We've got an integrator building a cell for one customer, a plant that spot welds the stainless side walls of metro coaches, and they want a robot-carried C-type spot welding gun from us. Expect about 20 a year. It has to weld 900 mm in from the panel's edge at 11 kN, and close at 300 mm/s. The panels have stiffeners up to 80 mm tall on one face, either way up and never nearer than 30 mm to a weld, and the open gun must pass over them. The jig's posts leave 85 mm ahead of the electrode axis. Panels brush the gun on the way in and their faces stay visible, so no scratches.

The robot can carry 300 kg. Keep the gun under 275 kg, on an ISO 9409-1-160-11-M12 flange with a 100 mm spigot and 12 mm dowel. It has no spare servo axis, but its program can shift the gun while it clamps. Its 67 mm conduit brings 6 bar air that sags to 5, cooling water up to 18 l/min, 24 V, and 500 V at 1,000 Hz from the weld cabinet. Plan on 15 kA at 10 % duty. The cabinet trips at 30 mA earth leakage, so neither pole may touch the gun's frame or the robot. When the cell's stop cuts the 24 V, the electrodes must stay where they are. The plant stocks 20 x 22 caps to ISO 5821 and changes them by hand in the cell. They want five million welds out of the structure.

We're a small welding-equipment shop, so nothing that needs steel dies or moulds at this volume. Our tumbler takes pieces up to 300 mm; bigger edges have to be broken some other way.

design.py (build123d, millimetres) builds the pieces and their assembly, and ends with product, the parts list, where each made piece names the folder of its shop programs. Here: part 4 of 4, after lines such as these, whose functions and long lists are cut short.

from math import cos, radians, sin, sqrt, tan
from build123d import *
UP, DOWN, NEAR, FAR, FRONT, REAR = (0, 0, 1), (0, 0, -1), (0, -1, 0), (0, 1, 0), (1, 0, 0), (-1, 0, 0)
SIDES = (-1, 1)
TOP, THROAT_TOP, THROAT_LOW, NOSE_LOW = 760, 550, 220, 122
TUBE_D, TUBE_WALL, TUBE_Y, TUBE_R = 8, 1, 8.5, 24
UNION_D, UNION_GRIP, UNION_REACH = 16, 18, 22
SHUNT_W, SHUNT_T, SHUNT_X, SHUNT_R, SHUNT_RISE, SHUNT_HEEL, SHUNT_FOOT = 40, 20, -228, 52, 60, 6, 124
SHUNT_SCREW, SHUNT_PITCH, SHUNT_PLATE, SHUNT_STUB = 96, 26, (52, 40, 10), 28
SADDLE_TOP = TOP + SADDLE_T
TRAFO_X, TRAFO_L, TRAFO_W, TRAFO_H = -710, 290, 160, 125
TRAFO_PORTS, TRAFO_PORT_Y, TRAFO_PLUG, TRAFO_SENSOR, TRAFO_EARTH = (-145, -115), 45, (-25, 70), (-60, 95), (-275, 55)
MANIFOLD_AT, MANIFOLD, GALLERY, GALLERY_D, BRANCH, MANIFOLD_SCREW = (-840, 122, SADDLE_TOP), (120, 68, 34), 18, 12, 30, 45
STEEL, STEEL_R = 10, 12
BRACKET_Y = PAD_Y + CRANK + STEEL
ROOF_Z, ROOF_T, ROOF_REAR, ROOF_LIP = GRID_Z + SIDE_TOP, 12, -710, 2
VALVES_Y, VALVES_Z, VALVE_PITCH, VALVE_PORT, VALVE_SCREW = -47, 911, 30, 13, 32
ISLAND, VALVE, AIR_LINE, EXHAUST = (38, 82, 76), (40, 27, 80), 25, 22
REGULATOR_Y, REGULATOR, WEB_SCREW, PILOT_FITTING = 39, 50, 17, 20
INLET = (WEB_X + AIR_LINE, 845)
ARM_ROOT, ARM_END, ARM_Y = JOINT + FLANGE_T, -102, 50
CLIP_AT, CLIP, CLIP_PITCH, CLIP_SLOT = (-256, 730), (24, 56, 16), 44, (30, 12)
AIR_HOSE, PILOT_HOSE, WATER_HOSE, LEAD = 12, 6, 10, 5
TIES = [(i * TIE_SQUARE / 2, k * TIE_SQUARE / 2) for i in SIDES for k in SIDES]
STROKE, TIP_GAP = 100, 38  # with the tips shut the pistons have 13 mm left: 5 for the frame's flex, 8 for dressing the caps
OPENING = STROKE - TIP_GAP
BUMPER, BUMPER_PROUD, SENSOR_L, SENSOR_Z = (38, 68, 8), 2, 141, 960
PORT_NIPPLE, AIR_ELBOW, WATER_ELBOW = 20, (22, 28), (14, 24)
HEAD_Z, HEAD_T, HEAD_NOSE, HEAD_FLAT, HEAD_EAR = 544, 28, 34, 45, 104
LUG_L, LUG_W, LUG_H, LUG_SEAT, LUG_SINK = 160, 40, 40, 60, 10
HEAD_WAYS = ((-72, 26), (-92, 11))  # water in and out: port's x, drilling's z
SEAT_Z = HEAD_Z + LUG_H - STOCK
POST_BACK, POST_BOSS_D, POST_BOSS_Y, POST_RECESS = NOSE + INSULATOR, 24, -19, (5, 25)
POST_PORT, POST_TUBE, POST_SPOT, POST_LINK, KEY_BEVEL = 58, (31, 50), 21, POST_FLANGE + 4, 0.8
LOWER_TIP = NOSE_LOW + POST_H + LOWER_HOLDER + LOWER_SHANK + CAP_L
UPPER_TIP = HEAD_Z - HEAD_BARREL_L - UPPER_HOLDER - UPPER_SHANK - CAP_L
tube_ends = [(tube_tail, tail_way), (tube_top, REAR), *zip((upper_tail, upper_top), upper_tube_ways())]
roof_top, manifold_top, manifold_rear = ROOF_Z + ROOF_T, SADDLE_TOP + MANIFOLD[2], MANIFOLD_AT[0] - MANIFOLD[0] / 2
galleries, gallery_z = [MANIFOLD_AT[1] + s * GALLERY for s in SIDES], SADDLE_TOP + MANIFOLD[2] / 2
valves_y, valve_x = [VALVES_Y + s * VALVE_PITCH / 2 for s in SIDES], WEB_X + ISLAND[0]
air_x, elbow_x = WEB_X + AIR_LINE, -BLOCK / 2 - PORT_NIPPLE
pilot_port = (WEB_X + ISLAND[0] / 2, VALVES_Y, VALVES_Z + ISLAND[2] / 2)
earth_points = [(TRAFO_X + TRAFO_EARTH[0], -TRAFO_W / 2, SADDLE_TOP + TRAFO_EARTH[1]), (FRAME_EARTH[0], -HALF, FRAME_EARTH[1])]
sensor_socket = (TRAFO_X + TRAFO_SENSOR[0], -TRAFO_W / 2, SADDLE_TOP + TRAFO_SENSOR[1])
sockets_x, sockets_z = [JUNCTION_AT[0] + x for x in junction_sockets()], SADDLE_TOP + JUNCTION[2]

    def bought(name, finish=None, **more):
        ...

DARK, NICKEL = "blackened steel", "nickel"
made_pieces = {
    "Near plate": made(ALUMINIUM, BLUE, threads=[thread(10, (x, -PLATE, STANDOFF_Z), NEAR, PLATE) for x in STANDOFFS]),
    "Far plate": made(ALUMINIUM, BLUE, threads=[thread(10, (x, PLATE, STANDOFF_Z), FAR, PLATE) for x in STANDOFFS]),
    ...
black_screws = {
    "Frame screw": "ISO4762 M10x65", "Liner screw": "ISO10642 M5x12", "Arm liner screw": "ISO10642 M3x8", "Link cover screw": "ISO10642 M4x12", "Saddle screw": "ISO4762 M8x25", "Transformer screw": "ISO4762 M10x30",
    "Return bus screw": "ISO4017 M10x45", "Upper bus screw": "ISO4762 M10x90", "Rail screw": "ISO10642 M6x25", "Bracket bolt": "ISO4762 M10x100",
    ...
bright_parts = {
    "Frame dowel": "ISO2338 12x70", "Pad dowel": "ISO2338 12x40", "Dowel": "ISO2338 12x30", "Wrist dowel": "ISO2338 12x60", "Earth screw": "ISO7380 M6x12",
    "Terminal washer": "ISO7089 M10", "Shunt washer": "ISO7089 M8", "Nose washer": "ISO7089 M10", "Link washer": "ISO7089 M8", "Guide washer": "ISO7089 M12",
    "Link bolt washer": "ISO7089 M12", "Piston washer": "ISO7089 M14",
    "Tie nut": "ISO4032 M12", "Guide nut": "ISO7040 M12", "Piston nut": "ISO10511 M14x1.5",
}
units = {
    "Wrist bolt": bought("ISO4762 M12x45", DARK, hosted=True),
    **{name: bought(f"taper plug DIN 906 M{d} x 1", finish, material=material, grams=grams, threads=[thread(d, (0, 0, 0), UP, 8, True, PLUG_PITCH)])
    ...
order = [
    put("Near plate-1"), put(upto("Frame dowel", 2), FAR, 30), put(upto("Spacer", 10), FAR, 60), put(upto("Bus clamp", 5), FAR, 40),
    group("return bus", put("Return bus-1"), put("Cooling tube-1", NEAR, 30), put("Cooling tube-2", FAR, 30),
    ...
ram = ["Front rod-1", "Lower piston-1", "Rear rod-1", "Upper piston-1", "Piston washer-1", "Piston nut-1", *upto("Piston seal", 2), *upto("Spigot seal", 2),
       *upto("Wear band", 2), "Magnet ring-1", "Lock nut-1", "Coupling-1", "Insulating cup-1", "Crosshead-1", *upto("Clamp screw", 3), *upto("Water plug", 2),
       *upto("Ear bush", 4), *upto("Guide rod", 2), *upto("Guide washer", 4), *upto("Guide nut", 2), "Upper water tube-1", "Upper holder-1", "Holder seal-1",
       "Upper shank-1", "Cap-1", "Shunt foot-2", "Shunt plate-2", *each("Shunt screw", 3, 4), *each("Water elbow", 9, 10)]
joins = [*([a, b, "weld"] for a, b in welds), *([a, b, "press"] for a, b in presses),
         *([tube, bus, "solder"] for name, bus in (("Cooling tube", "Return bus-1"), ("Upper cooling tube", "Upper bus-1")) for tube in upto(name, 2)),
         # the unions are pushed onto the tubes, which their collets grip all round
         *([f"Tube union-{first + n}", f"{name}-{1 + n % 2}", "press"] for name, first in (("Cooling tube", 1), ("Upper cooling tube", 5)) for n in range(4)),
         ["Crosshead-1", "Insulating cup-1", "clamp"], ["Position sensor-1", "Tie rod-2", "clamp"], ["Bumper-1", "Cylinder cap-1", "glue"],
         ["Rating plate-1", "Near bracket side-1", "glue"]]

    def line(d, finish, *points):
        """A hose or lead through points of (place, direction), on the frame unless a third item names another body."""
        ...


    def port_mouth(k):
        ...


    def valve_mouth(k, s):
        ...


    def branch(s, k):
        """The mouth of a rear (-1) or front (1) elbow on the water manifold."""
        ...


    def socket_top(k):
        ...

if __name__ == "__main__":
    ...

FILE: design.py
    def union_mouth(k, s, sense=1):
        """The mouth of a union on a cooling tube; a hose leaves it (1) or enters it (-1)."""
        (x, y, z), way = tube_ends[k]
        return (x + UNION_REACH * way[0], y + s * TUBE_Y + UNION_REACH * way[1], z + UNION_REACH * way[2]), [sense * v for v in way]

    def clipped(side, z):
        """A line's way through the near or far hose clip."""
        return [((CLIP_AT[0] + s * 14, side * clip_y, CLIP_AT[1] + z), FRONT) for s in SIDES]

    BLUE_HOSE, WHITE_HOSE, RED_HOSE, BLACK_LEAD = "#2f6fb5 plastic", "#efeee4 plastic", "#c8283c plastic", "black rubber"
    clip_y, lead_z, lug_ends = ARM_Y + STEEL + CLIP_SLOT[1] / 2, ROOF_Z - 27, [(x - 28, y - 4.5, z) for x, y, z in earth_points]

    # Supply rails, all from the weld cabinet, whose two-channel stop cuts the inverter and the valves' 24 V:
    #   500 V 1000 Hz, 250 to 420 A while welding, behind the cabinet's breaker and 30 mA trip, and earth: to the plug on the back of the transformer;
    #   the earth lead goes on to the frame.
    #   12.3 V DC, 10 to 17 kA: rectifier, riser, upper bus, shunt, crosshead, electrodes, lower block, nose link, return bus, rectifier. Both poles are
    #   insulated from the frame, and so from the robot; a 1 kilohm resistor in the transformer ties the secondary to earth for the 30 mA trip.
    #   24 V DC, fused at 2 A in the cabinet: to the junction box's M23 socket. Its ports, from the rear: flow switch (input), transformer's thermostats and current coil (inputs),
    #   regulator (0.12 A, 0 to 10 V set point), upper stage's valve and lower stage's valve (two outputs each, close and open, 0.13 A), position sensor (0 to 10 V input:
    #   wide open, working opening, tips shut, cap lost).
    # Air, 6 bar: inlet, tee, regulator, valves; blue hoses to the lower stage, white to the upper. The tee feeds the valves' pilots ahead of the regulator, so they
    #   switch at any set pressure: the gun closes at 0.5 bar and the force is then raised. The port elbows throttle the outgoing air to 300 mm/s.
    #   Both valves switch together; their upper ports open the gun. With the coils off all ports are shut, and the ram rests on trapped air alone: on a stop signal it runs on until the pressures balance, and may creep, as long as it has no rod lock.
    # Water, 16 l/min, in three circuits from the manifold's near gallery: transformer; return bus and lower electrode; upper bus and upper electrode.
    #   It reaches each cap through the inner tube, and goes back by the far gallery and the flow switch.
    cables = [
        *[line(SHUNT_T, "copper", ((SHUNT_X - SHUNT_R, y, SEAT_Z + SHUNT_STUB), UP), ((SHUNT_X - SHUNT_R, y, SEAT_Z + SHUNT_RISE), UP), ((SHUNT_X, y, SEAT_Z + SHUNT_RISE + SHUNT_R), FRONT),
               ((SHUNT_X + SHUNT_R, y, SEAT_Z + SHUNT_STUB), DOWN, "ram")) for y in (-SHUNT_W / 4, SHUNT_W / 4)],
        line(AIR_HOSE, BLUE_HOSE, valve_mouth(0, 1), ((-440, -62, 910), (1, 0, -0.6)), ((-352, -clip_y, 805), (1, 0, -1.3)), *clipped(-1, 6.5),
             ((-160, -clip_y - 1, 758), (1, 0, 0.6)), ((-116, -68, 812), (0.3, 0.2, 1)), port_mouth(0)),
        line(AIR_HOSE, BLUE_HOSE, valve_mouth(0, -1), ((-440, -62, 886), (1, 0, -0.6)), ((-364, -clip_y, 795), (1, 0, -1.3)), *clipped(-1, -6.5),
             ((-153, -clip_y - 1, 746), (1, 0, 0.6)), ((-97, -66, 820), (0.3, 0.1, 1)), ((-88, -30, 925), (0, 0.3, 1)), port_mouth(1)),
        line(AIR_HOSE, WHITE_HOSE, valve_mouth(1, 1), ((-446, -26, 906), (1, 0.3, -0.9)), ((-404, 12, 830), (0.5, 0.6, -1)), ((-364, 60, 778), (0.9, 0.4, -0.8)), *clipped(1, 8.7),
             ((-170, 78, 745), (1, 0.4, 0.2)), ((-100, 116, 780), (1, 0.5, 0.8)), ((-58, 122, 870), (0, -0.2, 1)), ((-84, 88, 1000), (-0.5, -0.6, 1)), port_mouth(2)),
        line(AIR_HOSE, WHITE_HOSE, valve_mouth(1, -1), ((-452, -27, 884), (1, 0.3, -0.8)), ((-416, 12, 820), (0.5, 0.7, -1)), ((-381, 62, 771), (0.9, 0.4, -0.8)), *clipped(1, -3.6),
             ((-170, 84, 732), (1, 0.5, 0.2)), ((-96, 132, 772), (1, 0.5, 0.8)), ((-46, 134, 870), (0, -0.2, 1)), ((-74, 86, 1030), (-0.3, -0.6, 1)),
             ((-100, 24, 1130), (-0.2, -0.5, 1)), port_mouth(3)),
        line(AIR_HOSE, BLUE_HOSE, ((air_x, REGULATOR_Y + REGULATOR / 2 + AIR_ELBOW[0], VALVES_Z - AIR_ELBOW[1]), DOWN), ((air_x, 124, INLET[1]), FAR),
             ((air_x, BRACKET_Y - 32, INLET[1]), FAR)),
        line(PILOT_HOSE, BLUE_HOSE, ((air_x, REGULATOR_Y + REGULATOR / 2 + AIR_ELBOW[0], VALVES_Z + AIR_ELBOW[1]), UP), ((-582, 84, 980), (-0.2, -0.15, 1)), ((-590, 52, 1010), NEAR),
             ((-588, -15, 1010), NEAR), ((*pilot_port[:2], pilot_port[2] + PILOT_FITTING), DOWN)),
        *[line(WATER_HOSE, RED_HOSE, ((TRAFO_X + x, TRAFO_PORT_Y + WATER_ELBOW[1], SADDLE_TOP + TRAFO_H + WATER_ELBOW[0]), FAR), ((TRAFO_X + x, y - 10, 904), (0, 1, -1)),
               ((TRAFO_X + x, y, 879), DOWN), ((MANIFOLD_AT[0], y, manifold_top + 22), DOWN)) for x, y in zip(TRAFO_PORTS, galleries)],
        line(WATER_HOSE, RED_HOSE, branch(-1, 0), ((-995, 95, 822), (-1, -0.5, -0.1)), ((-1038, 38, 806), (-0.25, -1, -0.4)), ((-1042, TUBE_Y, 770), DOWN), union_mouth(1, 1, -1)),
        line(WATER_HOSE, RED_HOSE, branch(-1, 1), ((-1000, 124, 826), (-1, -0.6, 0)), ((-1050, 30, 818), (0, -1, -0.3)), ((-1047, -TUBE_Y, 775), DOWN), union_mouth(1, -1, -1)),
        line(WATER_HOSE, RED_HOSE, union_mouth(0, -1), ((-92, -TUBE_Y, 112), (1, 0, -1)), ((-48, -22, 88), (1, -0.2, 0)), ((0, POST_BOSS_Y - WATER_ELBOW[0], NOSE_LOW + POST_PORT - WATER_ELBOW[1]), UP)),
        line(WATER_HOSE, RED_HOSE, union_mouth(0, 1), ((-92, TUBE_Y, 118), (1, 0, -0.6)), ((-WATER_ELBOW[1], 0, NOSE_LOW - 1 - WATER_ELBOW[0]), FRONT)),
        line(WATER_HOSE, RED_HOSE, branch(1, 0), ((-690, 88, 822), (1, -0.45, 0)), ((-612, 36, 818), (1, -0.9, -0.15)), ((-585, -3, 780), (-0.15, -0.35, -1)), union_mouth(3, -1, -1)),
        line(WATER_HOSE, RED_HOSE, branch(1, 1), ((-690, 118, 812), (1, -0.6, -0.2)), ((-618, 62, 802), (1, -0.9, -0.1)), ((-588, 17, 774), (-0.1, -0.6, -1)), union_mouth(3, 1, -1)),

        *[line(WATER_HOSE, RED_HOSE, union_mouth(2, s), ((-274 - 4 * k, 34 + 8 * k, 698 - 12 * k), (1, 0.3 - 0.2 * k, -0.1)), ((-190 - 16 * k, 43, 636 - 12 * k), (1, -0.1, -1.2 - 0.4 * k)),
               ((x - WATER_ELBOW[1], LUG_W / 2 + WATER_ELBOW[0], HEAD_Z + z), FRONT, "ram")) for k, (s, (x, z)) in enumerate(zip(SIDES, HEAD_WAYS))],
        line(LEAD, BLACK_LEAD, socket_top(0), ((sockets_x[0], -70, 912), FAR), ((sockets_x[0], 120, 912), FAR), ((manifold_rear - 26, 192, 850), DOWN),
             ((manifold_rear - 26, 194, 812), DOWN), ((manifold_rear - 26, galleries[1] + 22, gallery_z), NEAR)),
        line(LEAD, BLACK_LEAD, socket_top(1), ((-880, -150, 880), (1, -1, 0)), ((-800, -165, sensor_socket[2]), FRONT), ((sensor_socket[0], sensor_socket[1] - 38, sensor_socket[2]), FAR)),
        *[line(LEAD, BLACK_LEAD, socket_top(2 + k), ((-780, -124 - 8 * k, 925 - 8 * k), FRONT), ((-690, -120 - 8 * k, 935 - 8 * k), (1, 0.4, 0.4)), ((-652 + 6 * k, y - 14, 1020), (0, 0.4, 1)),
               ((-610, y, lead_z), FRONT), ((x, y, z), DOWN))
          for k, (x, y, z) in enumerate(((air_x, REGULATOR_Y, VALVES_Z + 118), *((valve_x + VALVE[0] / 2, y, VALVES_Z + 120) for y in reversed(valves_y))))],
        line(LEAD, BLACK_LEAD, socket_top(5), ((-785, -118, 888), FRONT), ((-640, -80, 800), (1, 0.3, -0.3)), ((-474, 36, 778), (1, 0.7, -0.15)), ((-420, clip_y, 762), (1, 0.2, -0.5)),
             *clipped(1, -12.3), ((-170, 88, 720), (1, 0.6, 0.2)), ((-92, 144, 766), (1, 0.5, 0.8)), ((-30, 136, 860), (0.2, -0.5, 1)), ((-22, 92, 897), (0, -1, 0.1)),
             ((TIES[1][0] + 24.5 / sqrt(2), TIES[1][1] + 10.5 / sqrt(2), SENSOR_Z - SENSOR_L / 2 + 8), (-1, -1, 0))),
        line(7, "#8fb52a plastic", (lug_ends[0], REAR), ((-1062, -66, 772), DOWN), (lug_ends[1], FRONT)),
    ]

    TIP_FORCE = 11000  # two pistons, 24,050 mm2, at 5 bar less friction; it opens the C by about 5 mm, which the robot's program makes up at the fixed tip
    product = {
        "name": "Robot C-type spot welding gun, 11 kN",
        "yearly": 20,
        "pieces": {**{name: {"folder": name.lower().replace(" ", "_"), **piece} for name, piece in made_pieces.items()},
                   **{name: bought(size, DARK) for name, size in black_screws.items()}, **{name: bought(size, "zinc steel") for name, size in bright_parts.items()}, **units},
        "bodies": {"frame": [], "ram": ram, "gauge": ["Force gauge-1"]},
        "joins": joins,
        "joints": [{"name": "stroke", "type": "slide", "on": "frame", "moves": "ram", "at": [0, 0, UPPER_TIP], "axis": list(UP), "range": [-TIP_GAP, OPENING]},
                   {"name": "gauge", "type": "slide", "on": "frame", "moves": "gauge", "at": [0, 0, LOWER_TIP], "axis": list(NEAR), "range": [0, 150], "loose": True}],
        "stops": [{"joint": "stroke", "at": -TIP_GAP, "between": ["Cap-1", "Cap-2"]}, {"joint": "stroke", "at": OPENING, "between": ["Upper piston-1", "Bumper-1"]}],
        "drives": [{"joint": "stroke", "by": ["Lower barrel-1", "Lower piston-1"], "rated": TIP_FORCE, "peak": 13200, "speed": 300, "brake": False}],
        "tools": [{"on": "Cap-1", "at": [0, 0, UPPER_TIP], "payload_kg": 0}],
        "cables": cables,
        "order": order,
        "show": [{"move": {"stroke": OPENING}, "seconds": 0.8}, {"move": {"gauge": 150}, "seconds": 0.8}, {"move": {"stroke": -TIP_GAP}, "seconds": 1},
                 {"move": {"stroke": -TIP_GAP}, "seconds": 0.6}, {"move": {"stroke": 0}, "seconds": 0.5}, {"move": {"stroke": -TIP_GAP}, "seconds": 0.5},
                 {"move": {"stroke": -TIP_GAP}, "seconds": 0.6}, {"move": {"stroke": OPENING}, "seconds": 1}],
        "stands": False,
        "mounted": ["Wrist adapter-1"],
        "part_of": "spot welding robot",
        "spec": {
            "grams": 245000,
            "loads": [{"on": "Cap-2", "newtons": TIP_FORCE, "way": list(DOWN), "at": [0, 0, LOWER_TIP]},
                      {"on": "Cap-1", "newtons": TIP_FORCE, "way": list(UP), "at": [0, 0, UPPER_TIP]}, {"in": "Lower barrel-1", "bar": 6}, {"in": "Upper barrel-1", "bar": 6}],
            "mates": [["Wrist adapter-1", "PCD 160"]],
            "flows": [{"of": "water", "bar": 4, "bore": 3.5, "in": [0, 0, NOSE_LOW + 2], "out": [0, POST_BOSS_Y + 2, NOSE_LOW + POST_PORT]},
                      {"of": "water", "bar": 4, "bore": 3.5, **{end: [x, LUG_W / 2 - 2, HEAD_Z + z] for end, (x, z) in zip(("in", "out"), HEAD_WAYS)}}],
        },
    }
